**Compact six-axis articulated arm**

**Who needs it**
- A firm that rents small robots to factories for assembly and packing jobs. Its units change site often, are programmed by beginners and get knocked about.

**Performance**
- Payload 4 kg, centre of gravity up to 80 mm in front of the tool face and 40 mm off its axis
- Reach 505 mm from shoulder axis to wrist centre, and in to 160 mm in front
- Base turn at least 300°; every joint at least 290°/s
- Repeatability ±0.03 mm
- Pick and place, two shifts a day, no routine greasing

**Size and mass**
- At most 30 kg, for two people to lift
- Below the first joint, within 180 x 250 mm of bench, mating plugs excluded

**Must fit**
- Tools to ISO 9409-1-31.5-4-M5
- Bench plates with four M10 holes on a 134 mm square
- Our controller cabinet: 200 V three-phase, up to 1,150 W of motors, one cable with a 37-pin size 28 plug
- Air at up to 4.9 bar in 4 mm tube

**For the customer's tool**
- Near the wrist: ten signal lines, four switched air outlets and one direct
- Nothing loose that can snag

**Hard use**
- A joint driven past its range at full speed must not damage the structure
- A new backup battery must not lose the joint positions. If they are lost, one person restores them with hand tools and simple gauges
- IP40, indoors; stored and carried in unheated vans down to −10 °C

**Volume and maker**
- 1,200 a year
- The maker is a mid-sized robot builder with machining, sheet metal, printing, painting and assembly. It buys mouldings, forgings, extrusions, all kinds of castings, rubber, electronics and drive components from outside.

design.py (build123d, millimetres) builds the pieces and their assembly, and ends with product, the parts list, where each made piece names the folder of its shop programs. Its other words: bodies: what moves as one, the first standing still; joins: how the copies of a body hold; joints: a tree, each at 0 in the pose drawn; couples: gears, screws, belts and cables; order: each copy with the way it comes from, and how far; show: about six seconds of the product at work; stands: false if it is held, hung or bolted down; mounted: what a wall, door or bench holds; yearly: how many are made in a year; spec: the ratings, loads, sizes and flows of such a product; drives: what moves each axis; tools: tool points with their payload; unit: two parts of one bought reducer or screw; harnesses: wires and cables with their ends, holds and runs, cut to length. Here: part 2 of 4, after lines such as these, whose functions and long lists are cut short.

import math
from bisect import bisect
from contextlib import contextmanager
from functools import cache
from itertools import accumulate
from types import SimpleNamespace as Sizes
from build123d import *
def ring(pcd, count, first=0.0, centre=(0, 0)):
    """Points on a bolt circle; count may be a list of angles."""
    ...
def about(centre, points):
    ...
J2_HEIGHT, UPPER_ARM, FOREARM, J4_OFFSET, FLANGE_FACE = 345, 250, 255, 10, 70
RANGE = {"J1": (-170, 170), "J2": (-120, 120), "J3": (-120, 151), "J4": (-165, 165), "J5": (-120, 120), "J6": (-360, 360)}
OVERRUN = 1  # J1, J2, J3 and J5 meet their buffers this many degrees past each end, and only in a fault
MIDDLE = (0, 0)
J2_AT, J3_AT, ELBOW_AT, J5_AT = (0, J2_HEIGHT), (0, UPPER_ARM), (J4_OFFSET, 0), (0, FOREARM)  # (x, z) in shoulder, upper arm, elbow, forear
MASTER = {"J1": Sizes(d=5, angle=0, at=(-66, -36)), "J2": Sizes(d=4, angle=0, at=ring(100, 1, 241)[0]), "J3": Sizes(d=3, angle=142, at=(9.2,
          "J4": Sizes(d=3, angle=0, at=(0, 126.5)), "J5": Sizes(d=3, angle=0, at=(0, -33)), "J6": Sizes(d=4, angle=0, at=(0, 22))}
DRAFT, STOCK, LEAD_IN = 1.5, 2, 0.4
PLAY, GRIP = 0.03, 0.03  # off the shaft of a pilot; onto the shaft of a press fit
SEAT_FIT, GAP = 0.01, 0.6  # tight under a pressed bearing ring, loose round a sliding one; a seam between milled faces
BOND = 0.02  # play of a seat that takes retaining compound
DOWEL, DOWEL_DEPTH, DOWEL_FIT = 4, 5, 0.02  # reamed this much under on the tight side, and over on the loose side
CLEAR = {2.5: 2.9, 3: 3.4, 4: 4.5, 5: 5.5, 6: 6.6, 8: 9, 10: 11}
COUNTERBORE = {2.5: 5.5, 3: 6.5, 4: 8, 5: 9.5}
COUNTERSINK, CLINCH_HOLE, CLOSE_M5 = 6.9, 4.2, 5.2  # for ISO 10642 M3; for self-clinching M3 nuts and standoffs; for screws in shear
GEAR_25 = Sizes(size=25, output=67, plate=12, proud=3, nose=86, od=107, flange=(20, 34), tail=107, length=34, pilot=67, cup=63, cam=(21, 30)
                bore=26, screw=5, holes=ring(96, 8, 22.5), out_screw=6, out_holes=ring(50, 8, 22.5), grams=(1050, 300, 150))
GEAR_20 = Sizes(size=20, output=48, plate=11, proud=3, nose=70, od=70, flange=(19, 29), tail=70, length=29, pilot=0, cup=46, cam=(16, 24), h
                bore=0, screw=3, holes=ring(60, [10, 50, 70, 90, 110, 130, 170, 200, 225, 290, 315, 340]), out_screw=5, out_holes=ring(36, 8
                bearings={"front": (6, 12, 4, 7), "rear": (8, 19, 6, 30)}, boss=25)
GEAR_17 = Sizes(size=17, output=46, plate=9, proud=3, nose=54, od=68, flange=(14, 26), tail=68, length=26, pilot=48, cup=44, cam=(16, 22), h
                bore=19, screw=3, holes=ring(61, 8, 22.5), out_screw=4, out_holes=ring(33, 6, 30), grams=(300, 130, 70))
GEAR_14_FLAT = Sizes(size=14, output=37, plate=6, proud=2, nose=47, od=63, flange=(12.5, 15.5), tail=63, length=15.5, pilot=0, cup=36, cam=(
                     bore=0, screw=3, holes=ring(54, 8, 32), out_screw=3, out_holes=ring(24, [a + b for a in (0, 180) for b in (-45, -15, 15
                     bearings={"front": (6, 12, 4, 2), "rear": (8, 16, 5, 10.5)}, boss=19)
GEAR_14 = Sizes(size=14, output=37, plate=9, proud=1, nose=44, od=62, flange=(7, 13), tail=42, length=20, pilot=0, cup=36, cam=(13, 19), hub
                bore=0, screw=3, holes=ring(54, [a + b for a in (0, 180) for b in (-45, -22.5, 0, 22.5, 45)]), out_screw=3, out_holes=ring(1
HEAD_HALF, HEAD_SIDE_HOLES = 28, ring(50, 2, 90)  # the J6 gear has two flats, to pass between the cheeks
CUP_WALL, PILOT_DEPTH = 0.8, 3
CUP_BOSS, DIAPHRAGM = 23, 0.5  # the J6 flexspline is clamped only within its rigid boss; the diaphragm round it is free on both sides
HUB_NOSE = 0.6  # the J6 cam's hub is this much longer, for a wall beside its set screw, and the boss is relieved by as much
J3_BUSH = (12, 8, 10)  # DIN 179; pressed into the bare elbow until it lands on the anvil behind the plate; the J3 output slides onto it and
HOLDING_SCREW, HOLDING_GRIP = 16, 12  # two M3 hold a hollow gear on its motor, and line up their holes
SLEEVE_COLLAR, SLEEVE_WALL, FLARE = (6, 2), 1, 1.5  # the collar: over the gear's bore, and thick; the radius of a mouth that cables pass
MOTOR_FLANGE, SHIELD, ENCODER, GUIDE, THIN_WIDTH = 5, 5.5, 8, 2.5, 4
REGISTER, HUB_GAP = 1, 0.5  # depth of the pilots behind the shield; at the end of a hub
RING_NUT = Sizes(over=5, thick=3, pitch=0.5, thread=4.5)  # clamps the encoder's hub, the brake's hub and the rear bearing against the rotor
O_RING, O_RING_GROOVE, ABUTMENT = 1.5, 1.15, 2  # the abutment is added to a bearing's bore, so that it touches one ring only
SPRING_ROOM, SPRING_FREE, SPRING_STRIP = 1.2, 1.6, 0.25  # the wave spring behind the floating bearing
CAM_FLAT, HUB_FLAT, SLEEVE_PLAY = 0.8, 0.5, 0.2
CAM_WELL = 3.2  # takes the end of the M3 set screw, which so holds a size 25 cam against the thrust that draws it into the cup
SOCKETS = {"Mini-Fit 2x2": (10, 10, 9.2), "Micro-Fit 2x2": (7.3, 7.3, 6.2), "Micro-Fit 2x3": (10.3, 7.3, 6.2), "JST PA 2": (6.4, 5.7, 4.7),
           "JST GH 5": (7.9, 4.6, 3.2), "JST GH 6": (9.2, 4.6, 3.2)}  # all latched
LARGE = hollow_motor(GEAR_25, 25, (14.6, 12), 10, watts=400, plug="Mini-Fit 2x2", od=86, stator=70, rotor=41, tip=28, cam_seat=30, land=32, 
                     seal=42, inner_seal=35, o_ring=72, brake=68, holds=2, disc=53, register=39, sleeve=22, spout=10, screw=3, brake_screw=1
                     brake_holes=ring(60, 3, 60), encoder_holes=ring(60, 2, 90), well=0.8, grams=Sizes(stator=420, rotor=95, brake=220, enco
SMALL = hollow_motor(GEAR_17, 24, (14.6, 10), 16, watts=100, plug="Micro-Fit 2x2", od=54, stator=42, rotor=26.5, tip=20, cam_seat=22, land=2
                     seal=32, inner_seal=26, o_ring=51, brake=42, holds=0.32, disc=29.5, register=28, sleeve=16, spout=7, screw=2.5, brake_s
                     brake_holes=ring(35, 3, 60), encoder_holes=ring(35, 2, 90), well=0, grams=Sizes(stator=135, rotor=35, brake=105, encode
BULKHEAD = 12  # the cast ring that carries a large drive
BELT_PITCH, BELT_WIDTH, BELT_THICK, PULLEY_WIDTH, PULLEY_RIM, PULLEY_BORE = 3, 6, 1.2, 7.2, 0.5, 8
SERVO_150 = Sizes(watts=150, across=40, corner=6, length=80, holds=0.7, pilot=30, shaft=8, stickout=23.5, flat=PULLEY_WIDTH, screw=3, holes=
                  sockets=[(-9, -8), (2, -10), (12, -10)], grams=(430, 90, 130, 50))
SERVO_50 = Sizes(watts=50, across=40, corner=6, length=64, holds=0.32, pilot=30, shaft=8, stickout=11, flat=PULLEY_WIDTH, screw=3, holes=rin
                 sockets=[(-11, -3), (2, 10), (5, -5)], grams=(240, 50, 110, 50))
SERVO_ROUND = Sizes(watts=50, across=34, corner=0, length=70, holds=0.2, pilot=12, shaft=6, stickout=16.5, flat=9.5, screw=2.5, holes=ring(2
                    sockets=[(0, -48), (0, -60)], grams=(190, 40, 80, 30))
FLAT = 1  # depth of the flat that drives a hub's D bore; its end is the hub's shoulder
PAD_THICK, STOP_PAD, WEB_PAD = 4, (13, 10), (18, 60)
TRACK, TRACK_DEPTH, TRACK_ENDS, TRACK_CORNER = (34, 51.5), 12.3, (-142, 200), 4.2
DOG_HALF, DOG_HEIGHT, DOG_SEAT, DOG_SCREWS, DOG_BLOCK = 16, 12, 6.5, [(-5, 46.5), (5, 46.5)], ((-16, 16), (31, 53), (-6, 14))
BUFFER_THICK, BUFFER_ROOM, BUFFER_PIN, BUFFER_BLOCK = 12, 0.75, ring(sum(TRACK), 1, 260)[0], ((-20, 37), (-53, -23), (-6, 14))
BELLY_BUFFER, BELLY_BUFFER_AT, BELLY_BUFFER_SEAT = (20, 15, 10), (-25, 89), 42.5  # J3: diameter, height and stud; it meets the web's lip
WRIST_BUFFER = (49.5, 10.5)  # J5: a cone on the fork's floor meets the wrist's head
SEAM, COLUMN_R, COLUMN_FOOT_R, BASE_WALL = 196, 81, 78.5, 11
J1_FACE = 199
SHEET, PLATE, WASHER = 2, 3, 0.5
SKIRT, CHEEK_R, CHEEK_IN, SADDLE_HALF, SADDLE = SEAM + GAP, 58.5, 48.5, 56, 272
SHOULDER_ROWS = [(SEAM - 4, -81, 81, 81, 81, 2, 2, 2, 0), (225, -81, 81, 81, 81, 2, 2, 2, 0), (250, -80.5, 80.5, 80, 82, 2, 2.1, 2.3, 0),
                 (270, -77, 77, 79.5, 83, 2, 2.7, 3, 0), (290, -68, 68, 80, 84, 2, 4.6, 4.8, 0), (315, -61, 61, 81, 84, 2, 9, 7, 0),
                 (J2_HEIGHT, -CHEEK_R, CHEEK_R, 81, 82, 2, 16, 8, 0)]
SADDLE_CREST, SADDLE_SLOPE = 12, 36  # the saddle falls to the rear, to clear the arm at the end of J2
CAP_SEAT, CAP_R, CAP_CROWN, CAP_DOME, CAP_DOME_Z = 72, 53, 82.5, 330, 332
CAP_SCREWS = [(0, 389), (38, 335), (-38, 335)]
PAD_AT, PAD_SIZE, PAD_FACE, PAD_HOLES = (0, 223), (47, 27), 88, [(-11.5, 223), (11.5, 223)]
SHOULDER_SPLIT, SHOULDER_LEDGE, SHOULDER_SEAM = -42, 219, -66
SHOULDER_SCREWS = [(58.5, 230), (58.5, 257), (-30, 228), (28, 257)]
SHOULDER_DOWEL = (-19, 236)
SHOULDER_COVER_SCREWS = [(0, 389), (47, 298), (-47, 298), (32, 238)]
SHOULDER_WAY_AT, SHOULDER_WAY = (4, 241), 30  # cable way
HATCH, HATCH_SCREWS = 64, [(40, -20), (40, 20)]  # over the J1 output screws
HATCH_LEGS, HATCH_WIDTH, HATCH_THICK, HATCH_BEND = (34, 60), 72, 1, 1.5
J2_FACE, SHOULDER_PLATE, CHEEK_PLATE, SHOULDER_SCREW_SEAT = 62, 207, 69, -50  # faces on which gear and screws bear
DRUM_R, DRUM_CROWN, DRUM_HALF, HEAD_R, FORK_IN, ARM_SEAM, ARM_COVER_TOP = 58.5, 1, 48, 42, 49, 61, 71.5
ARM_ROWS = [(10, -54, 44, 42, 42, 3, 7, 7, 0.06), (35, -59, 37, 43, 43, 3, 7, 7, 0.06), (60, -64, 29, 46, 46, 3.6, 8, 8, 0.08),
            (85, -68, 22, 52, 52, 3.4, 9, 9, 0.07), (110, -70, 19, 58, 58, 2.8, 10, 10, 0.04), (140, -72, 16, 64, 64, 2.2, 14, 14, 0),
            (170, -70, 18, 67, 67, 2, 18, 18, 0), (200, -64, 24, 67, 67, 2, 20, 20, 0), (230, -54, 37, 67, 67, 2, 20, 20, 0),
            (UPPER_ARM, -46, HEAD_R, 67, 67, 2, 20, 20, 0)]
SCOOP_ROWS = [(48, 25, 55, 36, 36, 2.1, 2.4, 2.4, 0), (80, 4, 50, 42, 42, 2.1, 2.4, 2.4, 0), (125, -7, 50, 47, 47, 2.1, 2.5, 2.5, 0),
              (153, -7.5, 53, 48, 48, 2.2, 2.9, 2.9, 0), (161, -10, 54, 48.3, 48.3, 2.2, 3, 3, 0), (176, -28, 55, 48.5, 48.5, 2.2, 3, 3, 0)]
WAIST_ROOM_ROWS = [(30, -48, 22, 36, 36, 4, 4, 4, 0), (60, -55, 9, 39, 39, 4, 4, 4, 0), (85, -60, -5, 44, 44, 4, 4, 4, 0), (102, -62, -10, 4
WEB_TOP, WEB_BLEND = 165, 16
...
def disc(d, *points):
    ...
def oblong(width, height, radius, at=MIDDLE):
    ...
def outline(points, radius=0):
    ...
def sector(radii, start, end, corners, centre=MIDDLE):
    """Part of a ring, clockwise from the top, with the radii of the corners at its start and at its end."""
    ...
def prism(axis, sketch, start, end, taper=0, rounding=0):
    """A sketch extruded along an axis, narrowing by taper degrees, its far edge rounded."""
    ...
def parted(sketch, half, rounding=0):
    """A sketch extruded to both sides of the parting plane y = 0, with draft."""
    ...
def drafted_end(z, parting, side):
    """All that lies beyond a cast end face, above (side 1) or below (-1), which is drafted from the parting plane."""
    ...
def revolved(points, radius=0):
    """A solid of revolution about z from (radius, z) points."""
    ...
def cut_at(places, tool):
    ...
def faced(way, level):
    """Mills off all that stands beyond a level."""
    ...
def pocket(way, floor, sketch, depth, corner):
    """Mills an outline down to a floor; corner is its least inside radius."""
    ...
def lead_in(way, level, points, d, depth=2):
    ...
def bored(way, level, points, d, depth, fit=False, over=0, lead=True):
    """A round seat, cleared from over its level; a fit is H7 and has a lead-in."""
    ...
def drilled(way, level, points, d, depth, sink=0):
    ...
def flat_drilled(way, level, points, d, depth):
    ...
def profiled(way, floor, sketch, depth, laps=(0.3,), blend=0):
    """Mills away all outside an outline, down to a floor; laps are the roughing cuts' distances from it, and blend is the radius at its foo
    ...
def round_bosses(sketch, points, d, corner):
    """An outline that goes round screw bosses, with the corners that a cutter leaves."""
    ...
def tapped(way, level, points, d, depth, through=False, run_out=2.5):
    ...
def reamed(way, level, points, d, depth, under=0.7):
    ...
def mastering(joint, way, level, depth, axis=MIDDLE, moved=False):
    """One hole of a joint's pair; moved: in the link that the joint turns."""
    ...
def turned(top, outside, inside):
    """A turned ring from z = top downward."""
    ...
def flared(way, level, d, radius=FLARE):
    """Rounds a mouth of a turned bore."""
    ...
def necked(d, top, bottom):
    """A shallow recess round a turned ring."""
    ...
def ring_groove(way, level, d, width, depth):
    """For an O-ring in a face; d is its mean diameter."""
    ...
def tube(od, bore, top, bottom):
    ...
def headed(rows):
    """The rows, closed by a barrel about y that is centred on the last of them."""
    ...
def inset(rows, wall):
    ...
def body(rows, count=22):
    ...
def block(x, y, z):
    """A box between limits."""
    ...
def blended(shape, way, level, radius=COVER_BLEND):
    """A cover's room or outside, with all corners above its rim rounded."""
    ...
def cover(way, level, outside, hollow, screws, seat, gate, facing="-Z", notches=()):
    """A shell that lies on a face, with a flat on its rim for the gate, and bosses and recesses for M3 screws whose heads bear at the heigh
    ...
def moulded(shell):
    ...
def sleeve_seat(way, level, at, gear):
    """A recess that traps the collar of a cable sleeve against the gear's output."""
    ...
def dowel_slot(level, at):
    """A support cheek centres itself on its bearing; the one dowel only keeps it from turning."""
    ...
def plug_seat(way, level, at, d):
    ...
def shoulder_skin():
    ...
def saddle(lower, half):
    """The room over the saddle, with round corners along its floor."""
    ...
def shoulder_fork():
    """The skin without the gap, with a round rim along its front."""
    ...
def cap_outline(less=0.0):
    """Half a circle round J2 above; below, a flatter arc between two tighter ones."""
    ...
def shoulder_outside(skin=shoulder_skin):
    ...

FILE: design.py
@cache
def shoulder_core():
    """The room in skirt and cheek, the hatch, the cable way and the J2 gear's well."""
    with BuildPart() as part:
        add(prism("Z", disc(144), SADDLE, SHOULDER_PLATE + 1.5, rounding=4))
        add([saddle(9, 95), block((-90, 90), (-90, SHOULDER_SPLIT + 13), (200, 280)), prism("Y", oblong(46, 40, 10, (0, 214)), 69, 90)], mode=Mode.SUBTRACT)
        add([prism("Z", oblong(54, 11, 5, (0, 65.5)), 240, 292, rounding=4), prism("Z", disc(HATCH), SHOULDER_PLATE + 1.5, 280),
             prism("Y", disc(SHOULDER_WAY, SHOULDER_WAY_AT), 0, -75)])
        add([prism("Y", disc(GEAR_25.nose - 2, J2_AT), 40, J2_FACE - 4), prism("Y", disc(GEAR_25.bore + 1, J2_AT), 40, 100)])
    return part.part


def make_shoulder():
    gear = GEAR_25
    with BuildPart() as part:
        add(shoulder_outside(shoulder_fork))
        add(shoulder_core(), mode=Mode.SUBTRACT)
        faced("-Z", SKIRT)
        bored("-Z", SKIRT, [MIDDLE], gear.output, J1_FACE - SKIRT, fit=True)
        sleeve_seat("-Z", J1_FACE, MIDDLE, gear)
        bored("-Z", J1_FACE, [MIDDLE], gear.bore + 2, 11)
        drilled("-Z", J1_FACE, gear.out_holes, CLEAR[gear.out_screw], 10)
        mastering("J1", "-Z", SKIRT, 22)
        bored("+Z", SHOULDER_PLATE + 2, [MIDDLE], HATCH - 2, 2)
        tapped("+Z", SADDLE, HATCH_SCREWS, 3, 9, through=True)
        pocket("-Y", SHOULDER_SPLIT, oblong(190, 72, 12, (0, SHOULDER_LEDGE + 36)), 42, 12)
        tapped("-Y", SHOULDER_SPLIT, SHOULDER_SCREWS, 5, 9.3)
        reamed("-Y", SHOULDER_SPLIT, [SHOULDER_DOWEL], DOWEL - DOWEL_FIT, DOWEL_DEPTH, under=0)
        bored("-Y", CHEEK_IN - STOCK, [J2_AT], 2 * CHEEK_R + 4, STOCK, over=0.5)
        bored("-Y", CHEEK_IN, [J2_AT], gear.nose + 2, J2_FACE - 2 - CHEEK_IN)
        bored("-Y", J2_FACE - 2, [J2_AT], gear.output, 2, fit=True)
        sleeve_seat("-Y", J2_FACE, J2_AT, gear)
        pocket("+Y", CAP_SEAT, cap_outline(-0.7), 11, 30)
        bored("+Y", CAP_SEAT, [J2_AT], 63, CAP_SEAT - CHEEK_PLATE)
        drilled("+Y", CHEEK_PLATE, about(J2_AT, gear.out_holes), CLEAR[gear.out_screw], CHEEK_PLATE - J2_FACE)
        tapped("+Y", CAP_SEAT, CAP_SCREWS, 3, 7)
        pocket("+Y", PAD_FACE, oblong(60, 40, 12, PAD_AT), 3, 12)
        tapped("+Y", PAD_FACE, PAD_HOLES, 8, 12)
    return part.part


@cache
def shoulder_support_outside(skin=shoulder_skin):
    parting = SHOULDER_SPLIT + STOCK
    return skin() & (block((-100, 100), (SHOULDER_SEAM - STOCK, parting), (SEAM, 430)) - drafted_end(SHOULDER_LEDGE - STOCK, parting, -1))


@cache
def shoulder_support_core():
    holes = prism("Y", disc(STUB_J2.rim[0] - 3, J2_AT) + disc(SHOULDER_WAY, SHOULDER_WAY_AT), -20, -90)
    ramp = prism("X", outline([(-44, 245), (-44, 251), (-69, 277), (-88, 277), (-88, 245)]), SHOULDER_WAY_AT[0] - 12, SHOULDER_WAY_AT[0] + 12)  # eases the harness upward
    return holes + ramp


def make_shoulder_support():
    stub, floor = STUB_J2, -CHEEK_IN - TRACK_DEPTH
    with BuildPart() as part:
        add(shoulder_support_outside(shoulder_fork))
        add(shoulder_support_core(), mode=Mode.SUBTRACT)
        faced("-Y", SHOULDER_SEAM)
        flat_drilled("-Y", SHOULDER_SEAM, SHOULDER_SCREWS, COUNTERBORE[5], SHOULDER_SCREW_SEAT - SHOULDER_SEAM)
        tapped("-Y", SHOULDER_SEAM, SHOULDER_COVER_SCREWS[:1], 3, floor - SHOULDER_SEAM, through=True)
        tapped("-Y", SHOULDER_SEAM, [*SHOULDER_COVER_SCREWS[1:], SHOULDER_MOUNT], 3, 5.8)
        tapped("-Y", SHOULDER_SEAM, [SHOULDER_EARTH], 4, 6.1)
        bored("-Y", SHOULDER_SEAM, [J2_AT], stub.rim[0] + 1, stub.rim[1])
        mastering("J2", "-Y", SHOULDER_SEAM, 20, J2_AT)
        faced("+Y", SHOULDER_SPLIT)
        bored("+Y", STOCK - CHEEK_IN, [J2_AT], 2 * CHEEK_R + 4, STOCK, over=0.5)
        bored("+Y", -CHEEK_IN, [J2_AT], stub.od, stub.width + 0.7, fit=True)
        drilled("+Y", SHOULDER_SPLIT, SHOULDER_SCREWS, CLEAR[5], SHOULDER_SPLIT - SHOULDER_SCREW_SEAT)
        pocket("+Y", floor, sector(TRACK, *TRACK_ENDS, 2 * [TRACK_CORNER], J2_AT), TRACK_DEPTH, TRACK_CORNER)
        reamed("+Y", floor, about(J2_AT, [BUFFER_PIN]), DOWEL - DOWEL_FIT, DOWEL_DEPTH + 1)
        dowel_slot(SHOULDER_SPLIT, SHOULDER_DOWEL)
        faced("-Z", SHOULDER_LEDGE + GAP)
    return part.part


@cache
def shoulder_cap():
    centre = Pos(0, CAP_CROWN - CAP_DOME, CAP_DOME_Z)
    outside = prism("Y", cap_outline(), CAP_SEAT, 90, 3) & centre * Solid.make_sphere(CAP_DOME)
    hollow = prism("Y", cap_outline(COVER_WALL), CAP_SEAT, 90, 3) & centre * Solid.make_sphere(CAP_DOME - COVER_WALL)
    outside = outside.solid().fillet(2.8, outside.faces().sort_by(Axis.Y)[-1].edges())
    return cover("+Y", CAP_SEAT, outside, blended(hollow, "+Y", CAP_SEAT), CAP_SCREWS, SEAT["cap"], (-CAP_R, J2_HEIGHT), "-X")


def make_shoulder_cap():
    return moulded(shoulder_cap())


@cache
def shoulder_cover():
    def beyond_seam(wall):
        z = SHOULDER_LEDGE + GAP + wall
        return prism("X", outline([(SHOULDER_SEAM, z), (-100, z + 1.5), (-100, 430), (SHOULDER_SEAM, 430)]), -100, 100)

    hollow = blended(body(headed(inset(SHOULDER_ROWS, SHOULDER_COVER_WALL))) & beyond_seam(COVER_WALL), "-Y", SHOULDER_SEAM)
    return cover("-Y", SHOULDER_SEAM, shoulder_skin() & beyond_seam(0), hollow, SHOULDER_COVER_SCREWS, SEAT["shoulder"], (0, SHOULDER_LEDGE + GAP))


def make_shoulder_cover():
    return moulded(shoulder_cover())


def make_hatch():
    """Lies on the saddle over the J1 output screws, with the saddle's crest at its origin."""
    down = math.radians(SADDLE_SLOPE)
    with BuildPart() as part:
        with BuildSketch(Plane.XZ):
            with BuildLine():
                FilletPolyline((HATCH_LEGS[0], 0), MIDDLE, (-HATCH_LEGS[1] * math.cos(down), -HATCH_LEGS[1] * math.sin(down)), radius=HATCH_BEND)
                offset(amount=HATCH_THICK, side=Side.RIGHT)
            make_face()
        extrude(amount=HATCH_WIDTH / 2, both=True)
        drilled("+Z", HATCH_THICK, about((-SADDLE_CREST, 0), HATCH_SCREWS), CLEAR[3], HATCH_THICK)
    return part.part


# ================================================================ upper arm
def arm_outline(radius):
    with BuildSketch() as sketch:
        SlotArc(Edge.make_three_point_arc(*ARM_SPINE), 2 * radius)
    return sketch.sketch


def arm_pocket():
    return round_bosses(arm_outline(ARM_COVER_R - ARM_RIM), ARM_COVER_SCREWS, 8.5, 3.2)


@cache
def arm_skin():
    """Waist and fork, with the round boss under the lower end of each cover, which blends down into the waist."""
    x, z = ARM_SPINE[-1]
    with BuildPart() as part:
        add(body(headed(ARM_ROWS)))
        for side in (1, -1):
            add(Solid.make_loft([(across("Y", side * (ARM_SEAM + y)) * disc(2 * (ARM_COVER_R + more), (x, z - drop))).wire() for y, more, drop in ARM_BOSS]))
        add(block((-100, 100), (-ARM_SEAM - STOCK, ARM_SEAM + STOCK), (0, 320)), mode=Mode.INTERSECT)
    return part.part


def on_web_slope(along):
    """A point (x, z) of the web's rear slope, from where the slope is nearest to J3."""
    slope, away = math.radians(WEB_SLOPE), ELBOW_R + PAD_THICK
    return along * math.cos(slope) + away * math.sin(slope), UPPER_ARM + along * math.sin(slope) - away * math.cos(slope)


@cache
def arm_gap():
    """The gap of the fork and the scoop in front, into which the forearm folds."""
    heel, crest = on_web_slope(-140), on_web_slope((WEB_TOP - on_web_slope(0)[1]) / math.sin(math.radians(WEB_SLOPE)))
    with BuildPart() as part:
        with BuildSketch(Plane.XZ) as side:
            Polygon(heel, crest, (70, WEB_TOP), (70, 315), (heel[0], 315), align=None)
            fillet(side.vertices().sort_by_distance((*crest, 0))[0], 6)
        extrude(amount=FORK_IN, both=True)
        fillet([e for e in part.edges() if abs(e.center().Y) > FORK_IN - 1 and e.bounding_box().max.Z < WEB_TOP + 1], WEB_BLEND)
        add(body(SCOOP_ROWS, 20))
    return part.part


@cache
def upper_arm_outside():
    half = DRUM_HALF + STOCK
    with BuildPart() as part:
        with BuildSketch() as drum:
            Polygon((DRUM_R - DRUM_CROWN, half), (0, half), (0, -half), (DRUM_R - DRUM_CROWN, -half), (DRUM_R, 0), align=None)
            fillet(drum.vertices().sort_by(Axis.X)[-1], 200)
        revolve(axis=Axis.Y)
        add(arm_skin())
        add(block((-100, 100), (-100, ARM_SPLIT - STOCK), (ARM_LEDGE + STOCK, 320)), mode=Mode.SUBTRACT)
    return part.part


@cache
def upper_arm_core():
    """The room in drum and waist, the J3 motor's pocket and the cable way."""
    seat = J2_FACE + LARGE.seat
    neck = LARGE.od / 2 - STOCK
    with BuildPart() as part:
        add(body(WAIST_ROOM_ROWS, 6))
        add([prism("Y", disc(2 * DRUM_R + 3), seat - BULKHEAD, 70), block((-90, 50), (-70, -24), (0, 130)), block((-90, 50), (-30, -15), (77, 103))], mode=Mode.SUBTRACT)
        add(spot("+Y", 0) * revolved([(0, -75), (51.5, -75), (51.5, seat - BULKHEAD), (neck, seat - BULKHEAD), (neck, seat + STOCK), (52, seat + STOCK), (52, 75), (0, 75)]))
        add([prism("Y", oblong(46, 48, 10, J3_MOTOR_AT), -70, J3_MOTOR_FACE - STOCK),
             prism("Z", oblong(ARM_WAY, 18, 3, (ARM_WAY_X, ARM_WAY_FLOOR - 9)), 25, 115)])
        bosses = disc(18, *STUB_J2.holes, MASTER["J2"].at) + oblong(24, 16, 4, DOG_BOSS_AT)
        add(prism("Y", bosses, -DRUM_HALF - STOCK, STUB_FLANGE + DRUM_BOSS - DRUM_HALF), mode=Mode.SUBTRACT)
    return part.part


def make_upper_arm():
    seat, stub_seat = J2_FACE + LARGE.seat, STUB_FLANGE - DRUM_HALF
    with BuildPart() as part:
        add(upper_arm_outside())
        add([arm_gap(), upper_arm_core()], mode=Mode.SUBTRACT)
        faced("+Y", ARM_SEAM)
        pocket("+Y", ARM_FLOOR, arm_pocket(), ARM_SEAM - ARM_FLOOR, 3.2)
        pocket("+Y", J3_MOTOR_FACE - 3, oblong(SERVO_150.pilot + 0.1, SERVO_150.pilot + 2, 20, J3_MOTOR_AT), 14, 15)
        bored("+Y", ARM_FLOOR, [J3_AT], GEAR_20.boss + 1, 7)
        drilled("+Y", ARM_FLOOR, about(J3_AT, GEAR_20.holes), CLEAR[3], ARM_FLOOR - FORK_IN)
        drilled("+Y", ARM_FLOOR, J3_MOTOR_SCREWS, CLEAR[4], 13)
        tapped("+Y", ARM_SEAM, ARM_COVER_SCREWS, 3, 7)
        bored("+Y", DRUM_HALF + STOCK, [MIDDLE], 2 * DRUM_R + 4, STOCK, over=0.5)
        bored("+Y", DRUM_HALF, [MIDDLE], GEAR_25.od + 1, DRUM_HALF - seat)
        bored("+Y", seat, [MIDDLE], LARGE.od - 1, 2)
        lead_in("+Y", seat, [MIDDLE], LARGE.od)
        tapped("+Y", seat, J2_GEAR_SCREWS, GEAR_25.screw, 15, through=True)
        mastering("J3", "+Y", ARM_FLOOR, 7, J3_AT)
        faced("-Y", -DRUM_HALF)
        bored("-Y", -DRUM_HALF, [MIDDLE], STUB_J2.flange + 1, STUB_FLANGE)
        bored("-Y", stub_seat, [MIDDLE], LARGE.od, DRUM_BOSS + 1, fit=True)  # the stub's pilot and the motor's, with one setting of the boring head
        bored("-Y", seat - BULKHEAD - 1, [MIDDLE], LARGE.od, BULKHEAD + 1.5, fit=True, lead=False)
        tapped("-Y", stub_seat, STUB_J2.holes, 3, 6)
        tapped("-Y", stub_seat, DOG_SCREWS, 5, DRUM_BOSS, through=True)
        mastering("J2", "-Y", stub_seat, 6, moved=True)
        pocket("-Y", ARM_SPLIT, oblong(140, 120, 12, (-20, ARM_LEDGE + 60)), 13, 12)
        pocket("-Y", J3_MOTOR_FACE, oblong(45, 47, 10.5, J3_MOTOR_AT), STOCK + 0.5, 10.5)
        bored("-Y", FORK_IN, [J3_AT], GEAR_20.od, J3_FACE + GEAR_20.length - FORK_IN, fit=True)
        tapped("-Y", ARM_SPLIT, ARM_SCREWS, 4, 8.2)
        tapped("-Y", ARM_WAY_FLOOR, [ARM_MOUNT], 3, 7, through=True)
        reamed("-Y", ARM_SPLIT, [ARM_DOWEL], DOWEL - DOWEL_FIT, DOWEL_DEPTH)
    return part.part


@cache
def arm_support_outside():
    parting = ARM_SPLIT + STOCK
    return arm_skin() & (block((-100, 100), (-100, parting), (0, 320)) - drafted_end(ARM_LEDGE - STOCK, parting, -1))


@cache
def arm_support_core():
    """The ramp on which the harness climbs to the cover, and the window behind the J3 motor."""
    ramp = outline([(-20, 68), (-39, 68), (-46, 85), (-52, 105), (-54, 125), (-20, 125)], 2)
    with BuildPart() as part:
        add(prism("X", ramp, ARM_WAY_X - ARM_WAY / 2, ARM_WAY_X + ARM_WAY / 2))
        add([prism("Y", oblong(46, 48, 10, J3_MOTOR_AT), -20, -41), prism("Y", oblong(38, 34, 11, (-32, 133)), -20, -85)])
    return part.part


def make_arm_support():
    stub = STUB_J3
    with BuildPart() as part:
        add(arm_support_outside())
        add([arm_gap(), arm_support_core()], mode=Mode.SUBTRACT)
        faced("-Y", -ARM_SEAM)
        pocket("-Y", SUPPORT_FLOOR, arm_pocket(), 5, 3.2)
        pocket("-Y", SUPPORT_MOUNT_FLOOR, oblong(52, 56, 9, (-27, 167)), 3, 9)
        flat_drilled("-Y", -ARM_SEAM, ARM_SCREWS, COUNTERBORE[4], ARM_SEAM + ARM_SCREW_SEAT)
        tapped("-Y", -ARM_SEAM, ARM_COVER_SCREWS, 3, 7)
        tapped("-Y", SUPPORT_MOUNT_FLOOR, [SUPPORT_MOUNT], 3, 7, through=True)
        tapped("-Y", SUPPORT_FLOOR, [ARM_EARTH], 4, 6.1)
        faced("+Y", ARM_SPLIT)
        bored("+Y", -FORK_IN, [J3_AT], stub.od, stub.width + 0.2, fit=True)
        bored("+Y", -FORK_IN - stub.width, [J3_AT], stub.od - 4, 2)
        drilled("+Y", ARM_SPLIT, ARM_SCREWS, CLEAR[4], ARM_SPLIT - ARM_SCREW_SEAT)
        dowel_slot(ARM_SPLIT, ARM_DOWEL)
        faced("-Z", ARM_LEDGE + GAP)
    return part.part


@cache
def arm_cover(side):
    seam, top = side * ARM_SEAM, side * ARM_COVER_TOP
    outside = prism("Y", arm_outline(ARM_COVER_R), seam, top, 10, 7)
    hollow = prism("Y", arm_outline(ARM_COVER_R - COVER_WALL), seam, top - side * COVER_WALL, 10, 7 - COVER_WALL)
    return cover("+Y" if side > 0 else "-Y", seam, outside, hollow, ARM_COVER_SCREWS, SEAT["arm"], (ARM_SPINE[-1][0], ARM_SPINE[-1][1] - ARM_COVER_R))


def make_left_arm_cover():
    return moulded(arm_cover(1))


def make_right_arm_cover():
    return moulded(arm_cover(-1))

# ================================================================ elbow
def limb_outline(centre, radius, end, less=0.0):
    """A round end about centre, whose tangents pass through the edges of the J4 seam and stop at z = end."""
    ends, touches, toward = [], [], math.copysign(1, J4_SEAM - centre[1])
    for side in (-1, 1):
        dx, dz = side * SEAM_HALF - centre[0], J4_SEAM - centre[1]
        turn = math.atan2(dz, dx) - side * toward * math.acos(radius / math.hypot(dx, dz))
        x, z = centre[0] + (radius - less) * math.cos(turn), centre[1] + (radius - less) * math.sin(turn)
        touches.append((x, z))
        ends.append((x - (end - z) * math.tan(turn), end))
    with BuildSketch() as sketch:
        with BuildLine():
            Polyline(touches[0], *ends, touches[1])
            ThreePointArc(touches[1], (centre[0], centre[1] - toward * (radius - less)), touches[0])
        make_face()
    return sketch.sketch


@cache
def elbow_outside():
    return parted(limb_outline(ELBOW_AT, ELBOW_R, 160), ELBOW_HALF, LIMB_ROUND) - drafted_end(J4_SEAM + STOCK + 1, 0, 1)


@cache
def elbow_core():
    """The rooms before and behind the J4 bulkhead, and the well for the J3 gear."""
    seat = J4_FACE + SMALL.seat
    with BuildPart() as part:
        add(parted(limb_outline(ELBOW_AT, ELBOW_R, 160, ELBOW_WALL), ELBOW_HALF - ELBOW_WALL, LIMB_ROUND - ELBOW_WALL))
        add(prism("X", oblong(*CLIP_PAD, 6, CLIP_AT), CLIP_SEAT - 5, CLIP_SEAT + 8.5, rounding=2), mode=Mode.SUBTRACT)
        add([block((-70, 70), (-70, 70), (seat - 10, seat + STOCK)), block((-70, 70), (-70, 70), (J4_SEAM - 8, 170)), prism("Y", disc(14, ELBOW_BOSS), ELBOW_HALF - 11, 70),
             prism("Y", disc(GEAR_20.od + 12, ELBOW_AT), ELBOW_PLATE - 1.5, 70), prism("Y", disc(STUB_J3.flange + 2, ELBOW_AT), 10 - LIMB_HALF, -70)], mode=Mode.SUBTRACT)
        add([prism("Z", disc(SMALL.od - 2 * STOCK), 70, 100), prism("Z", disc(GEAR_17.od - 4), 100, 160), prism("Y", disc(ELBOW_WAY - 2 * STOCK, ELBOW_AT), 0, -75),
             prism("Y", disc(GEAR_20.od - 2, ELBOW_AT), J3_FACE + 2 + STOCK, 85)])
    return part.part


def make_elbow():
    seat = J4_FACE + SMALL.seat
    with BuildPart() as part:
        add(elbow_outside())
        add(elbow_core(), mode=Mode.SUBTRACT)
        bored("+Y", ELBOW_HALF, [ELBOW_AT], GEAR_20.od + 1.5, ELBOW_HALF - J3_FACE - 2)
        bored("+Y", J3_FACE + 2, [ELBOW_AT], GEAR_20.output + 0.5, 2)
        mastering("J3", "+Y", ELBOW_HALF, 7, ELBOW_AT, moved=True)
        drilled("+Y", J3_FACE, about(ELBOW_AT, GEAR_20.out_holes), CLEAR[GEAR_20.out_screw], 8)
        bored("-Y", -ELBOW_HALF, [ELBOW_AT], STUB_J3.flange, STUB_FLANGE + ELBOW_HALF - LIMB_HALF, fit=True)
        flat_drilled("-Y", -ELBOW_HALF, [ELBOW_AT], ELBOW_WAY, ELBOW_HALF + ELBOW_PLATE)
        bored("-Y", ELBOW_PLATE, [ELBOW_AT], J3_BUSH[0] - DOWEL_FIT, J3_FACE - ELBOW_PLATE + 0.5, fit=True, lead=False)  # in line with the stub's seat, in one holding
        lead_in("+Y", J3_FACE, [ELBOW_AT], J3_BUSH[0] - DOWEL_FIT)
        mastering("J4", "-Y", -ELBOW_HALF, 16)
        flat_drilled("-Y", -ELBOW_HALF, [SERVICE_AT], SERVICE_D, ELBOW_WALL + 1)
        plug_seat("-Y", -ELBOW_HALF, SERVICE_AT, SERVICE_D)
        tapped("-Y", STUB_FLANGE - LIMB_HALF, about(ELBOW_AT, STUB_J3.holes), 3, 7, through=True)
        tapped("-Y", ELBOW_PLATE, [ELBOW_BRACKET], 3, J3_FACE - ELBOW_PLATE, through=True)
        tapped("-Y", ELBOW_PLATE, [ELBOW_EARTH], 4, J3_FACE - ELBOW_PLATE, through=True)
        pocket("-X", CLIP_SEAT, oblong(*CLIP_PAD, 6, CLIP_AT), 2, CLIP_PAD[1] / 2)
        tapped("-X", CLIP_SEAT, ring(CLIP_PITCH, 2, 0, CLIP_AT), 3, 5)
        flat_drilled("+X", BELLY_BUFFER_SEAT + 4, [BELLY_BUFFER_AT], BELLY_BUFFER[0] + 2, 4)
        flat_drilled("+X", BLANK_SEAT + 2, [BLANK_AT], COUNTERBORE[4], 2)
        tapped("+X", BELLY_BUFFER_SEAT, [BELLY_BUFFER_AT], 6, BELLY_BUFFER[2] + 1.5)
        tapped("+X", BLANK_SEAT, [BLANK_AT], 4, 9.1)
        faced("+Z", J4_SEAM)
        bored("+Z", J4_SEAM, [MIDDLE], GEAR_17.od + 1, J4_SEAM - seat)
        bored("+Z", seat, [MIDDLE], SMALL.od, 11, fit=True)
        flat_drilled("+Z", J4_FACE + SMALL.encoder_top, [MIDDLE], SMALL.brake + 3, ENCODER + GUIDE + 2)  # takes the crest of the gear well away from the encoder
        tapped("+Z", seat, GEAR_17.holes, GEAR_17.screw, 10, through=True)
    return part.part


# ================================================================ forearm
@cache
def forearm_outside():
    neck = prism("Z", disc(NECK_D), J4_FACE - 10, J4_SEAM + 5) - drafted_end(J4_FACE - 2.5 - STOCK, 0, -1)
    return parted(limb_outline(J5_AT, NOSE_R, J4_SEAM - STOCK), FORE_SEAM + STOCK) + neck


@cache
def forearm_core():
    """The fork's gap, the motor room with its windows, and the way along J4."""
    def room(top):
        return outline([(top, 138), (22, 138), (34.5, 149), (34.5, 193), (top, 193)], 4)

    with BuildPart() as part:
        add([prism("Y", room(PORT_SEAT + 6), -65, 27.5), prism("Y", room(-9), 0, 65), prism("Z", disc(PLUG_D - 2 * STOCK), FORE_PLATE + STOCK, 210),
             prism("X", oblong(2 * (SLOT_HALF - STOCK), 120, 4, (0, SLOT_FLOOR + STOCK + 60)), -60, 60), prism("X", oblong(*PORT_WINDOW, 4, PORT_AT), -65, 0)])
    return part.part


def make_forearm():
    chamber = round_bosses(limb_outline(J5_AT, NOSE_R, 137, FORE_RIM), FORE_COVER_SCREWS, 8, 3.2)
    cheek = FORE_FLOOR - SLOT_HALF
    with BuildPart() as part:
        add(forearm_outside())
        add(forearm_core(), mode=Mode.SUBTRACT)
        for way, side in (("+Y", 1), ("-Y", -1)):
            faced(way, side * FORE_SEAM)
            pocket(way, side * FORE_FLOOR, chamber, FORE_SEAM - FORE_FLOOR, 3.2)
            tapped(way, side * FORE_SEAM, FORE_COVER_SCREWS, 3, 5.5)
        for way in ("+X", "-X"):
            pocket(way, -0.5 if way == "+X" else 0.5, oblong(2 * SLOT_HALF, 120, SLOT_CORNER, (0, SLOT_FLOOR + 60)), NOSE_R + 2, SLOT_CORNER)
        bored("+Y", FORE_FLOOR, [J5_AT], GEAR_14_FLAT.nose, 8, fit=True)
        tapped("+Y", FORE_FLOOR, about(J5_AT, GEAR_14_FLAT.holes) + J5_PLATE_SCREWS, 3, cheek + 2, through=True)
        bored("+Y", -SLOT_HALF, [J5_AT], STUB_J5.pilot, cheek + 1, fit=True, over=STOCK + 1, lead=False)  # in line with the gear's seat, in one holding
        lead_in("-Y", -FORE_FLOOR, [J5_AT], STUB_J5.pilot)
        tapped("-Y", -FORE_FLOOR, [*about(J5_AT, STUB_J5.holes), FORE_MOUNT, NOSE_MOUNT], 3, cheek + 2, through=True)
        tapped("-Y", -FORE_FLOOR, [FORE_EARTH], 4, cheek + 2.5, through=True)
        mastering("J5", "-Y", -FORE_FLOOR, cheek + 2.5, J5_AT)
        mastering("J4", "-Y", -NECK_D / 2, 5, moved=True)
        pocket("-X", PORT_SEAT, oblong(PORT_PLATE[0] + 1, PORT_PLATE[1] + 1, 6.5, PORT_AT), 8, 6.5)
        tapped("-X", PORT_SEAT, PORT_SCREWS, 3, 6, through=True)
        faced("-Z", J4_FACE - 2)
        profiled("-Z", J4_SEAM + GAP, disc(NECK_D + 2), STOCK + 1, laps=(14, 0.3))
        bored("-Z", J4_FACE - 2, [MIDDLE], GEAR_17.output, 2, fit=True)
        sleeve_seat("-Z", J4_FACE, MIDDLE, GEAR_17)
        bored("-Z", J4_FACE, [MIDDLE], GEAR_17.bore + 2, 9)
        drilled("-Z", J4_FACE, GEAR_17.out_holes, CLEAR[GEAR_17.out_screw], 7)
        flat_drilled("+Z", SLOT_FLOOR + 1, [MIDDLE], PLUG_D, SLOT_FLOOR + 1 - FORE_PLATE)
        flat_drilled("+Z", SLOT_FLOOR + 1, [MIDDLE], WRIST_BUFFER[0] + 0.5, PLUG_HEAD[1] + 1)
    return part.part


@cache
def forearm_cover(side):
    def shell(wall):
        rear = J4_SEAM + 2 * GAP + wall
        whole = prism("Y", limb_outline(J5_AT, NOSE_R, 100, 1 + wall), side * FORE_SEAM, side * (LIMB_HALF - wall), 10, LIMB_ROUND - wall)
        return whole & prism("X", outline([(side * FORE_SEAM, rear), (side * 57, rear + 0.5), (side * 57, 320), (side * FORE_SEAM, 320)]), -60, 60)

    rim = "+Y" if side > 0 else "-Y", side * FORE_SEAM
    return cover(*rim, shell(0), blended(shell(FORE_COVER_WALL), *rim), FORE_COVER_SCREWS, SEAT["forearm"], (0, J4_SEAM + 2 * GAP), notches=FORE_COVER_NOTCHES)


def make_left_forearm_cover():
    return moulded(forearm_cover(1))


def make_right_forearm_cover():
    return moulded(forearm_cover(-1))


def make_wrist_buffer():
    """Plugs the way to the J4 screws; its cone lies along the wrist's head at either end of J5."""
    (d, top), tilt, seat = WRIST_BUFFER, math.radians(RANGE["J5"][1] + OVERRUN - 90), -PLUG_HEAD[1]
    apex = FOREARM - SLOT_FLOOR - WRIST_D / 2 / math.cos(tilt)
    with BuildPart() as part:
        add(revolved([(0, top), ((apex - top) / math.tan(tilt), top), (d / 2, apex - d / 2 * math.tan(tilt)), (d / 2, seat),
                      (PLUG_D / 2 - 0.05, seat), (PLUG_D / 2 - 0.05, -4), (PLUG_D / 2 - 0.6, -4.5), (12, -4.5), (8, top - 6), (0, top - 6)]))
    return part.part


def make_motor_plate():
    """Carries the J5 motor; its slots set the belt's tension."""
    with BuildPart() as part:
        extrude(outline([(-23, 152), (-4, 139.5), (20, 139.5), (34.3, 150), (34.3, 216), (16, 216), (-23, 194)], 3), SHEET)
        drilled("+Z", SHEET, [J5_MOTOR_AT], SERVO_50.pilot + 0.3, SHEET)
        drilled("+Z", SHEET, J5_MOTOR_SCREWS, CLEAR[3], SHEET)
        for at in J5_PLATE_SCREWS:
            extrude(oblong(CLEAR[3], CLEAR[3] + 2, 2, at), SHEET, mode=Mode.SUBTRACT)
        drilled("+Z", SHEET, [FORE_BRACKET], CLINCH_HOLE, SHEET)
    return part.part


def make_port_plate():
    with BuildPart() as part:
        add(block(*PORT_BLOCK))
        faced("+Z", PORT_THICK)
        profiled("+Z", -0.5, oblong(*PORT_PLATE, 6, PORT_AT), PORT_THICK + 0.5)
        faced("-Z", 0)
        bored("+Z", PORT_THICK, AIR_PORTS, PORT_RING[0] + 2 * PORT_RING[1], PORT_RING_SEAT)
        drilled("+Z", PORT_THICK, PORT_SCREWS + VALVE_SCREWS, CLEAR[3], PORT_THICK)
        tapped("+Z", PORT_THICK, AIR_PORTS, 5, PORT_THICK, through=True)
        tapped("+Z", PORT_THICK, [SOCKET_AT], 12, PORT_THICK, through=True)
    return part.part


# ================================================================ wrist
def make_wrist():
    gear = GEAR_14_FLAT
    with BuildPart() as part:
        add(block(*WRIST_BLOCK))
        faced("+Z", WRIST_FACE)
        profiled("+Z", BELLY_FRONT, disc(WRIST_D), 16, laps=(6, 0.3))
        for way, side in (("+Y", 1), ("-Y", -1)):
            faced(way, side * WRIST_HALF)
            profiled(way, -side * 0.5, oblong(2 * WRIST_R, 2 * WRIST_R + 30, WRIST_R, (0, 15)), 31, laps=(6, 0.3))
        faced("-X", -WRIST_D / 2 + 0.5)
        fillet([e for e in part.edges().filter_by(Axis.Z) if e.center().X < -30 and abs(e.center().Y) > WRIST_HALF - 0.1], WRIST_ROUND)
        CUTS.append(Sizes(kind="round", way="-X", level=0.5 - WRIST_D / 2, radius=WRIST_ROUND, half=WRIST_HALF))
        pocket("+X", BELLY_SEAT, oblong(90, 100, 12, (0, BELLY_FRONT - 50)), 7, 12)
        pocket("+X", 6, oblong(31, 36, 4.2, (-5, -10)), BELLY_SEAT - 6, 4.2)
        tapped("+X", BELLY_SEAT, [*BELLY_SCREWS, WRIST_MOUNT], 3, 6)
        tapped("+X", BELLY_SEAT, [WRIST_EARTH], 4, 6.1)
        flat_drilled("+Z", WRIST_FACE, [MIDDLE], SERVO_ROUND.across + 1, WRIST_FACE - J6_MOTOR_FACE + SERVO_ROUND.length + 1)
        bored("+Z", WRIST_FACE, [MIDDLE], ADAPTER_SPIGOT, WRIST_FACE - J6_MOTOR_FACE + 0.5, fit=True)
        tapped("+Z", WRIST_FACE, GEAR_14.holes, 3, 7)
        bored("+Y", WRIST_HALF, [MIDDLE], gear.nose + 1.5, 5)
        bored("+Y", WRIST_HALF - 5, [MIDDLE], gear.output, WRIST_HALF - 5 - J5_FACE, fit=True)
        drilled("+Y", J5_FACE, gear.out_holes, CLEAR[3], J5_FACE - WRIST_PLATE)
        bored("-Y", -WRIST_HALF, [MIDDLE], STUB_J5.od, STUB_J5.width + 0.5, fit=True)
        flat_drilled("-Y", -WRIST_HALF, [MIDDLE], STUB_J5.od - 3, WRIST_HALF + WRIST_PLATE)
        mastering("J5", "-Y", -WRIST_HALF, 5, moved=True)
        mastering("J6", "-X", 0.5 - WRIST_D / 2, 6)
    return part.part


@cache
def wrist_cover():
    def shell(wall):
        r = WRIST_R - wall
        with BuildPart() as part:
            with BuildSketch(Plane.XZ):
                with Locations((-20 * math.sin(math.radians(16)), 20 * math.cos(math.radians(16)))):
                    SlotCenterToCenter(40, 2 * r, rotation=106)
            extrude(amount=40, both=True)
            add(prism("X", oblong(2 * (WRIST_HALF - wall), 2 * (BELLY_FRONT - 1 - wall), 4 - wall, (0, 0.5)), BELLY_SEAT, 45, 3), mode=Mode.INTERSECT)
            for side in (1, -1):  # the front corners are bevelled
                split(bisect_by=Plane((BELLY_SEAT + 4, side * 22, BELLY_FRONT - 1), z_dir=(1, side * 0.5, 0.9)).offset(-wall), keep=Keep.BOTTOM)
        return part.part

    rim = "+X", BELLY_SEAT
    return cover(*rim, blended(shell(0), *rim, COVER_WALL), blended(shell(COVER_WALL), *rim), BELLY_SCREWS, SEAT["wrist"], (-WRIST_HALF, 0), "-Y")


def make_wrist_cover():
    return moulded(wrist_cover())


def make_j6_adapter():
    """Between the J6 gear and its motor, drawn from the gear's output face."""
    gear, motor = GEAR_14, SERVO_ROUND
    top, seat, face, floor = -gear.flange[1], WRIST_FACE - J6_FACE, J6_MOTOR_FACE - J6_FACE, -gear.length - 0.3
    with BuildPart() as part:
        turned(top, [(gear.od, seat), (ADAPTER_SPIGOT - PLAY, face)], [(gear.tail + 2 * J6_RING_SEAT[0], top - J6_RING_SEAT[1]), (gear.tail, floor), (motor.pilot, face)])
        for which in ("inner", "outer"):
            ring_groove("-Z", face, J6_RINGS[which] + J6_CORD, J6_RING_SEAT[1], J6_RING_SEAT[0])
        for y in (-1, 1):
            pocket("+Z", seat - 0.5, oblong(60, 20, 7, (0, y * (HEAD_HALF + 10))), 6, 7)
        drilled("+Z", top, gear.holes, CLEAR[3], top - seat)
        tapped("+Z", top, HEAD_SIDE_HOLES, 3, top - seat, through=True)
        flat_drilled("+Z", floor, motor.holes, COUNTERBORE[motor.screw], floor - face - 3)
        drilled("+Z", face + 3, motor.holes, CLEAR[motor.screw], 3)
    return part.part


def make_tool_flange():
    """ISO 9409-1-31.5-4-M5, drawn from the gear's output face."""
    top, tip = FLANGE_FACE - J6_FACE, 0.2 - FLANGE_PILOT
    with BuildPart() as part:
        turned(top, [(FLANGE_D - 0.02, 0), (CUP_BOSS - PLAY, tip)], [(FLANGE_RECESS, top - FLANGE_DEPTH), (FLANGE_WELL[0], FLANGE_SCREW_SEAT), (CLEAR[4], tip)])
        tapped("+Z", top, ring(FLANGE_PCD, 4, 45), 5, top, through=True)
        reamed("+Z", top, ring(FLANGE_PCD, 1), 5, 5)
        flat_drilled("+Z", FLANGE_SCREW_SEAT, [MIDDLE], COUNTERBORE[3], J6_RING_SEAT[0])
        tapped("-Z", tip, GEAR_14.out_holes, GEAR_14.out_screw, 4.6, run_out=1.6)
        reamed("-Z", tip, FLANGE_PIN_AT, FLANGE_PIN[0] - DOWEL_FIT, 7.5)
    return part.part


# ================================================================ turned pieces of the joints
def motor_housing(m):
    """The rigid cam runs within 0.02 of true: both pilots and the tight bearing seat are turned in one chucking."""
    gear = m.gear
    with BuildPart() as part:
        turned(m.face + PILOT_DEPTH - 0.2, [(gear.pilot - SEAT_FIT, m.face), (gear.od, m.seat), (m.od - SEAT_FIT, m.rear)],
               [(m.seal, m.face - 1.5), (m.bearing - 2, m.front_bearing + THIN_WIDTH), (m.bearing - SEAT_FIT, m.stator_top), (m.stator, m.rear)])
        ring_groove("+Z", m.face, m.o_ring + O_RING, 2, O_RING_GROOVE)
        drilled("+Z", m.face, gear.holes, CLEAR[gear.screw], MOTOR_FLANGE)
        tapped("+Z", m.face, m.holding, 3, MOTOR_FLANGE, through=True)
        tapped("-Z", m.rear, m.shield_holes, m.screw, 7)
        pocket("-Z", m.lead + m.nose[1] / 2 + 0.3, oblong(30, m.nose[0] + 0.2, 6.2, (m.stator / 2 + 2, 0)), m.nose[1] + 3, 6.2)
    return part.part


def end_shield(m):
    """The rear bearing slides in it against the wave spring; the brake is piloted in its back."""
    back = m.brake_top - REGISTER
    with BuildPart() as part:
        turned(m.rear + 1.5, [(m.stator - SEAT_FIT, m.rear), (m.od - 0.5, back)],
               [(m.bearing + SEAT_FIT, m.rear_bearing - SPRING_ROOM), (m.bearing - 4, m.brake_top), (m.brake + BOND, back)])
        drilled("+Z", m.rear, m.shield_holes, CLEAR[m.screw], SHIELD + REGISTER)
        tapped("+Z", m.rear + 1.5, m.brake_holes, m.screw, SHIELD + 1.5, through=True)
    return part.part


def shaft_steps(m):
    """The top of a motor shaft and its ground steps. The cam's seat has no play; behind the front bearing's tight seat, all slides on and off."""
    gear, shoulder = m.gear, m.front_bearing + THIN_WIDTH
    ends = [(m.tip, -gear.plate - HUB_GAP), (m.cam_seat, -gear.cam[1]), *dict([(m.land, shoulder + 1), (m.shaft + ABUTMENT, shoulder)]).items(),
            (m.shaft + SEAT_FIT, m.front_bearing), (m.shaft - SEAT_FIT, m.shaft_end)]
    return THIN_WIDTH - gear.plate - HUB_GAP, ends


def motor_shaft(m):
    top, steps = shaft_steps(m)
    with BuildPart() as part:
        turned(top, steps, [(m.bore, steps[-1][1])])
        for side in (1, -1):  # two flats drive the cam
            pocket("+Z", -m.gear.cam[1], oblong(12, 24, 5.2, (side * (m.cam_seat / 2 - CAM_FLAT + 6), 0)), top + m.gear.cam[1], 5.2)
        if m.well:
            flat_drilled("+X", m.cam_seat / 2 - CAM_FLAT, [(0, hub_middle(m.gear))], CAM_WELL, m.well)
        pocket("+X", m.shaft / 2 - HUB_FLAT, oblong(24, m.brake_top - m.end, 5.2, (0, (m.brake_top + m.end) / 2)), 2 * HUB_FLAT, 5.2)  # drives the hubs of brake and encoder
        CUTS.append(Sizes(kind="thread", way="", d=m.shaft, pitch=RING_NUT.pitch, length=RING_NUT.thread))
    return part.part


def sleeve_tip(m):
    return m.end - GUIDE - 1


def cable_sleeve(m):
    """Extruded tube that keeps the harness off the motor's shaft; it is spin welded into its collar."""
    with BuildPart() as part:
        add(tube(m.sleeve, m.sleeve - 2 * SLEEVE_WALL, SLEEVE_COLLAR[1] / 2, sleeve_tip(m)))
    return part.part


def sleeve_collar(m):
    """Pressed into the gear's output; its spout lines the bore of the link beyond."""
    gear, way, foot = m.gear, m.sleeve - 2 * SLEEVE_WALL, THIN_WIDTH - m.gear.plate
    with BuildPart() as part:
        turned(m.spout, [(way + 5, SLEEVE_COLLAR[1]), (gear.bore + SLEEVE_COLLAR[0], 0), (gear.bore + 2 * GRIP, foot)], [(way, SLEEVE_COLLAR[1] / 2), (m.sleeve, foot)])
        flared("+Z", m.spout, way)
    return part.part


def sleeve_guide(m):
    """Closes the encoder's back, and is the bearing of the cable sleeve's free end."""
    back = m.end - GUIDE
    with BuildPart() as part:
        turned(m.end + REGISTER - 0.2, [(m.register - PLAY, m.end), (m.brake, back)], [(m.sleeve + SLEEVE_PLAY, back)])
        drilled("+Z", m.end, m.encoder_holes, CLEAR[m.screw], GUIDE)
    return part.part


def stub_ends(s):
    return (STUB_FLANGE, -s.collar - s.width) if s is STUB_J5 else (STUB_FLANGE + s.collar + s.width, 0)


def stub(s):
    """The face that bears on the link at z = 0; the journal points away from it, or, at J5, through it."""
    top, bottom = stub_ends(s)
    journal = [(s.journal + SEAT_FIT, top - s.width), (s.journal + 3, STUB_FLANGE)]
    with BuildPart() as part:
        if s is STUB_J2:
            turned(top, [*journal, (s.flange, 0), (LARGE.od - SEAT_FIT, -s.spigot)], [(s.bore, 0), (LARGE.od - 2 * s.spigot, -s.spigot)])
            drilled("+Z", STUB_FLANGE, [*DOG_SCREWS, MASTER["J2"].at], CLOSE_M5, STUB_FLANGE)
        elif s is STUB_J3:
            turned(top, [*journal, (s.flange - SEAT_FIT, 0)], [(s.bore, 0)])
        else:
            turned(top, [(s.flange, 0), (s.pilot - PLAY, 1 - s.collar), (s.journal + 2, -s.collar), (s.journal + SEAT_FIT, bottom)], [(s.bore, bottom)])
            tapped("+Z", STUB_FLANGE, s.jacks, 3, STUB_FLANGE, through=True)  # for screws that draw it out
        drilled("+Z", STUB_FLANGE, s.holes, CLEAR[3], STUB_FLANGE, sink=COUNTERSINK)
    return part.part


def liner(s):
    """Pressed into a stub until its bead springs out behind it, it keeps the harness off the steel; its rim stands proud of the cheek round it, and clear of the bearing's outer ring."""
    (seat, bottom), (rim, thick), way = stub_ends(s), s.rim, s.bore - 2 * LINER_WALL
    head = [(rim, seat + 1), (s.journal + 3, seat)] if s is STUB_J2 else [(rim, seat)]
    tail = bottom - LINER_TAIL
    with BuildPart() as part:
        turned(seat + thick, [*head, (s.bore + 2 * LINER_BEAD, tail)], [(way, tail)])
        necked(s.bore + 2 * GRIP, seat, bottom)
        flared("+Z", seat + thick, way, min(thick + 1, 5))
        flared("-Z", tail, way, 1)
    return part.part


def make_large_motor_housing():
    return motor_housing(LARGE)


def make_small_motor_housing():
    return motor_housing(SMALL)


def make_large_end_shield():
    return end_shield(LARGE)


def make_small_end_shield():
    return end_shield(SMALL)


def make_large_motor_shaft():
    return motor_shaft(LARGE)


def make_small_motor_shaft():
    return motor_shaft(SMALL)


def make_large_cable_sleeve():
    return cable_sleeve(LARGE)


def make_small_cable_sleeve():
    return cable_sleeve(SMALL)


def make_large_sleeve_collar():
    return sleeve_collar(LARGE)


def make_small_sleeve_collar():
    return sleeve_collar(SMALL)


def make_large_sleeve_guide():
    return sleeve_guide(LARGE)


def make_small_sleeve_guide():
    return sleeve_guide(SMALL)


def make_j2_stub():
    return stub(STUB_J2)


def make_j3_stub():
    return stub(STUB_J3)


def make_j5_stub():
    return stub(STUB_J5)


def make_j2_liner():
    return liner(STUB_J2)


def make_j3_liner():
    return liner(STUB_J3)


def make_j5_liner():
    return liner(STUB_J5)


# ================================================================ bought units
def holes(points, d, top, bottom):
    add(prism("Z", disc(d, *points), top, bottom), mode=Mode.SUBTRACT)


def motor_of(gear):
    return LARGE if gear is LARGE.gear else SMALL


def race(gear, gap):
    """The crossed roller race between output and housing, from the top down."""
    r, z = (gear.output - PLAY) / 2 + gap, -(gear.proud + gear.plate) / 2
    return [(r, z + 1.5), (r + 1.5, z), (r, z - 1.5), (r, -gear.plate - gap), (gear.cup / 2 + gap, -gear.plate - gap)]


def make_gear_housing(gear):
    """Circular spline and outer bearing ring."""
    (start, end), back = gear.flange, -gear.cam[1] - 0.7
    if gear in (GEAR_20, GEAR_14_FLAT):
        _, od, width, depth = gear.bearings["rear"]
        top = min(depth, -back)
        mouth = [(gear.boss, back), (gear.boss, -top), (od, -top), (od, -depth - width), (gear.boss, -depth - width), (gear.boss, -gear.length)]
    else:
        mouth = [(gear.pilot or gear.cup + 1, z) for z in (back, -gear.length)]
    outer = [(gear.tail - PLAY, -gear.length), (gear.tail - PLAY, -end), (gear.od - PLAY, -end), (gear.od - PLAY, -start), (gear.nose - PLAY, -start), (gear.nose - PLAY, -gear.proud)]
    inner = race(gear, 0.04)
    with BuildPart() as part:
        add(revolved([(inner[0][0], -gear.proud), *inner, (inner[-1][0], back), *dict.fromkeys((d / 2, z) for d, z in mouth + outer)]))
        if gear is GEAR_20:
            holes(gear.holes, gear.screw, -start, -end)
        elif gear is GEAR_14_FLAT:
            drilled("-Z", -end, gear.holes, CLEAR[gear.screw], end - start, sink=COUNTERSINK)
        else:
            holes(gear.holes + HEAD_SIDE_HOLES * (gear is GEAR_14), CLEAR[gear.screw], -start, -end)
        if gear.bore:
            holes(motor_of(gear).holding, CLEAR[3], -start, -end)
        if end - start > HOLDING_GRIP:
            holes(motor_of(gear).holding, COUNTERBORE[3], -start, HOLDING_GRIP - end)
        if gear is GEAR_14:
            Box(100, 2 * HEAD_HALF, 100, mode=Mode.INTERSECT)
    return part.part


def make_gear_output(gear):
    """Inner bearing ring and flexspline cup."""
    line, inside = race(gear, 0), gear.cup / 2 - CUP_WALL
    with BuildPart() as part:
        add(revolved([(gear.bore / 2, 0), (line[0][0] - LEAD_IN, 0), (line[0][0], -LEAD_IN), *line, (gear.cup / 2, -gear.cam[1]), (inside, -gear.cam[1]),
                      (inside, -gear.plate), (gear.bore / 2, -gear.plate)]))
        holes(gear.out_holes, CLEAR[gear.out_screw] if gear is GEAR_14 else gear.out_screw, 0, -gear.plate)
        if gear is GEAR_14:
            holes([MIDDLE], 4, 0, -gear.plate)
            holes([MIDDLE], CUP_BOSS, 0, -FLANGE_PILOT)
            holes([MIDDLE], gear.hub + 2 * HUB_GAP, HUB_NOSE - gear.plate, -gear.plate)
            holes([MIDDLE], CUP_BOSS + 2 * J6_RING_SEAT[0], 0, -J6_RING_SEAT[1])
            add(tube(gear.od, CUP_BOSS, 2 * DIAPHRAGM - gear.plate, DIAPHRAGM - gear.plate), mode=Mode.SUBTRACT)
            holes(FLANGE_PIN_AT, FLANGE_PIN[0] + DOWEL_FIT, 0, 0.7 - gear.plate)
        if gear.bore:
            holes([MIDDLE], motor_of(gear).inner_seal, THIN_WIDTH - gear.plate, -gear.plate)
        if gear in (GEAR_20, GEAR_14_FLAT):
            _, od, _, depth = gear.bearings["front"]
            holes([MIDDLE], od, -depth, -gear.plate)
            holes([MIDDLE], od - ABUTMENT, HUB_GAP - depth, -depth)
        if gear is GEAR_20:
            holes([MIDDLE], J3_BUSH[0] + SEAT_FIT, 0, -J3_BUSH[2] / 2)
    return part.part


def set_screw_hole(z):
    add(prism("X", disc(3, (0, z)), 0, 40), mode=Mode.SUBTRACT)


def flatted_bore(d, flat, sides=1):
    """A bore for a shaft with a flat toward +x, or on both sides."""
    near = d / 2 - flat + SEAT_FIT
    far = -near if sides == 2 else -d
    add(prism("Z", disc(d) & oblong(near - far, 2 * d, 0, ((near + far) / 2, 0)), 100, -100), mode=Mode.SUBTRACT)


def hub_middle(gear):
    return -(gear.plate + HUB_GAP + gear.cam[0]) / 2


def make_wave_generator(gear, shaft):
    """The cam with its hub, for a motor's shaft: the flats drive it, and the set screw takes up their play and holds it endwise. The hollow ones have holes for a puller."""
    top = HUB_NOSE * (gear is GEAR_14) - gear.plate - HUB_GAP
    with BuildPart() as part:
        add([tube(gear.cup - 2 * CUP_WALL - 0.1, 0, -gear.cam[0], -gear.cam[1]), tube(gear.hub, 0, top, -gear.cam[0])])
        flatted_bore(shaft, *((CAM_FLAT, 2) if gear.bore else (FLAT, 1)))
        set_screw_hole(hub_middle(gear))
        if gear.bore:
            holes(ring(gear.hub + 4, 2, 90), 3, -gear.cam[0], -gear.cam[1])
    return part.part

def make_gear_input(gear, tip):
    """The cam with its own shaft, for a pulley; a shoulder lies against each bearing, and the cam is dished where the rear one's boss reaches into it."""
    (nose, _, width, front), (shaft, _, _, rear) = gear.bearings.values()
    with BuildPart() as part:
        add([tube(gear.cup - 2 * CUP_WALL - 0.1, 0, -gear.cam[0], -gear.cam[1]), tube(gear.hub, 0, -gear.plate - HUB_GAP, -gear.cam[0])])
        holes([MIDDLE], gear.boss + 1, HUB_GAP - rear, -tip)
        add([tube(nose, 0, -front, -rear), tube(nose + ABUTMENT, 0, -front - width, -rear), tube(shaft + ABUTMENT, 0, -gear.cam[0], -rear), tube(shaft - 0.01, 0, -rear, -tip)])
        add(block((PULLEY_BORE / 2 - FLAT, 9), (-9, 9), (-tip, PULLEY_WIDTH - tip)), mode=Mode.SUBTRACT)
    return part.part


def make_input_ring(gear, which, inner):
    return make_bearing_ring(*gear.bearings[which][:3], inner)


def socket(plug, mouth):
    wide, thick, deep = SOCKETS[plug]
    cut_at([mouth], block((-wide / 2, wide / 2), (-thick / 2, thick / 2), (-deep, 1)))


def hollow_sockets(m):
    """Each socket's part, plug and mouth."""
    bus = spot("+X", m.brake / 2, (0, m.encoder_top - ENCODER / 2))
    return {"power": ("stator", m.plug, spot("+X", m.od / 2 - 1.2, (0, m.lead))), "brake": ("brake", "JST PA 2", spot("+X", m.brake / 2, (0, m.brake_top - m.brake_length / 2))),
            "in": ("encoder", "JST GH 6", Rot(0, 0, 18) * bus), "out": ("encoder", "JST GH 6", Rot(0, 0, -18) * bus)}


def sockets_of(m, name):
    for part, plug, mouth in hollow_sockets(m).values():
        if part == name:
            socket(plug, mouth)


def make_stator(m):
    """Twelve wound teeth, potted at both ends."""
    with BuildPart() as part:
        add([tube(m.stator - PLAY, m.rotor + 1, m.stator_top, m.stator_top - m.stack), prism("X", oblong(*m.nose, 0, (0, m.lead)), m.stator / 2 - 3, m.od / 2 - 1.2)])
        sockets_of(m, "stator")
        with Locations((0, 0, m.stator_top - m.stack / 2)), PolarLocations(m.rotor / 2, 12, 15):
            Box(0.7 * (m.stator - m.rotor), 1.5, m.stack - 8, mode=Mode.SUBTRACT)
    return part.part


def make_rotor(m):
    with BuildPart() as part:
        add([tube(m.shaft + 2.5, m.shaft + 0.04, m.front_bearing, m.rear_bearing + THIN_WIDTH), tube(m.rotor, m.shaft + 0.04, m.stator_top - 3, m.stator_top - m.stack + 3)])
    return part.part
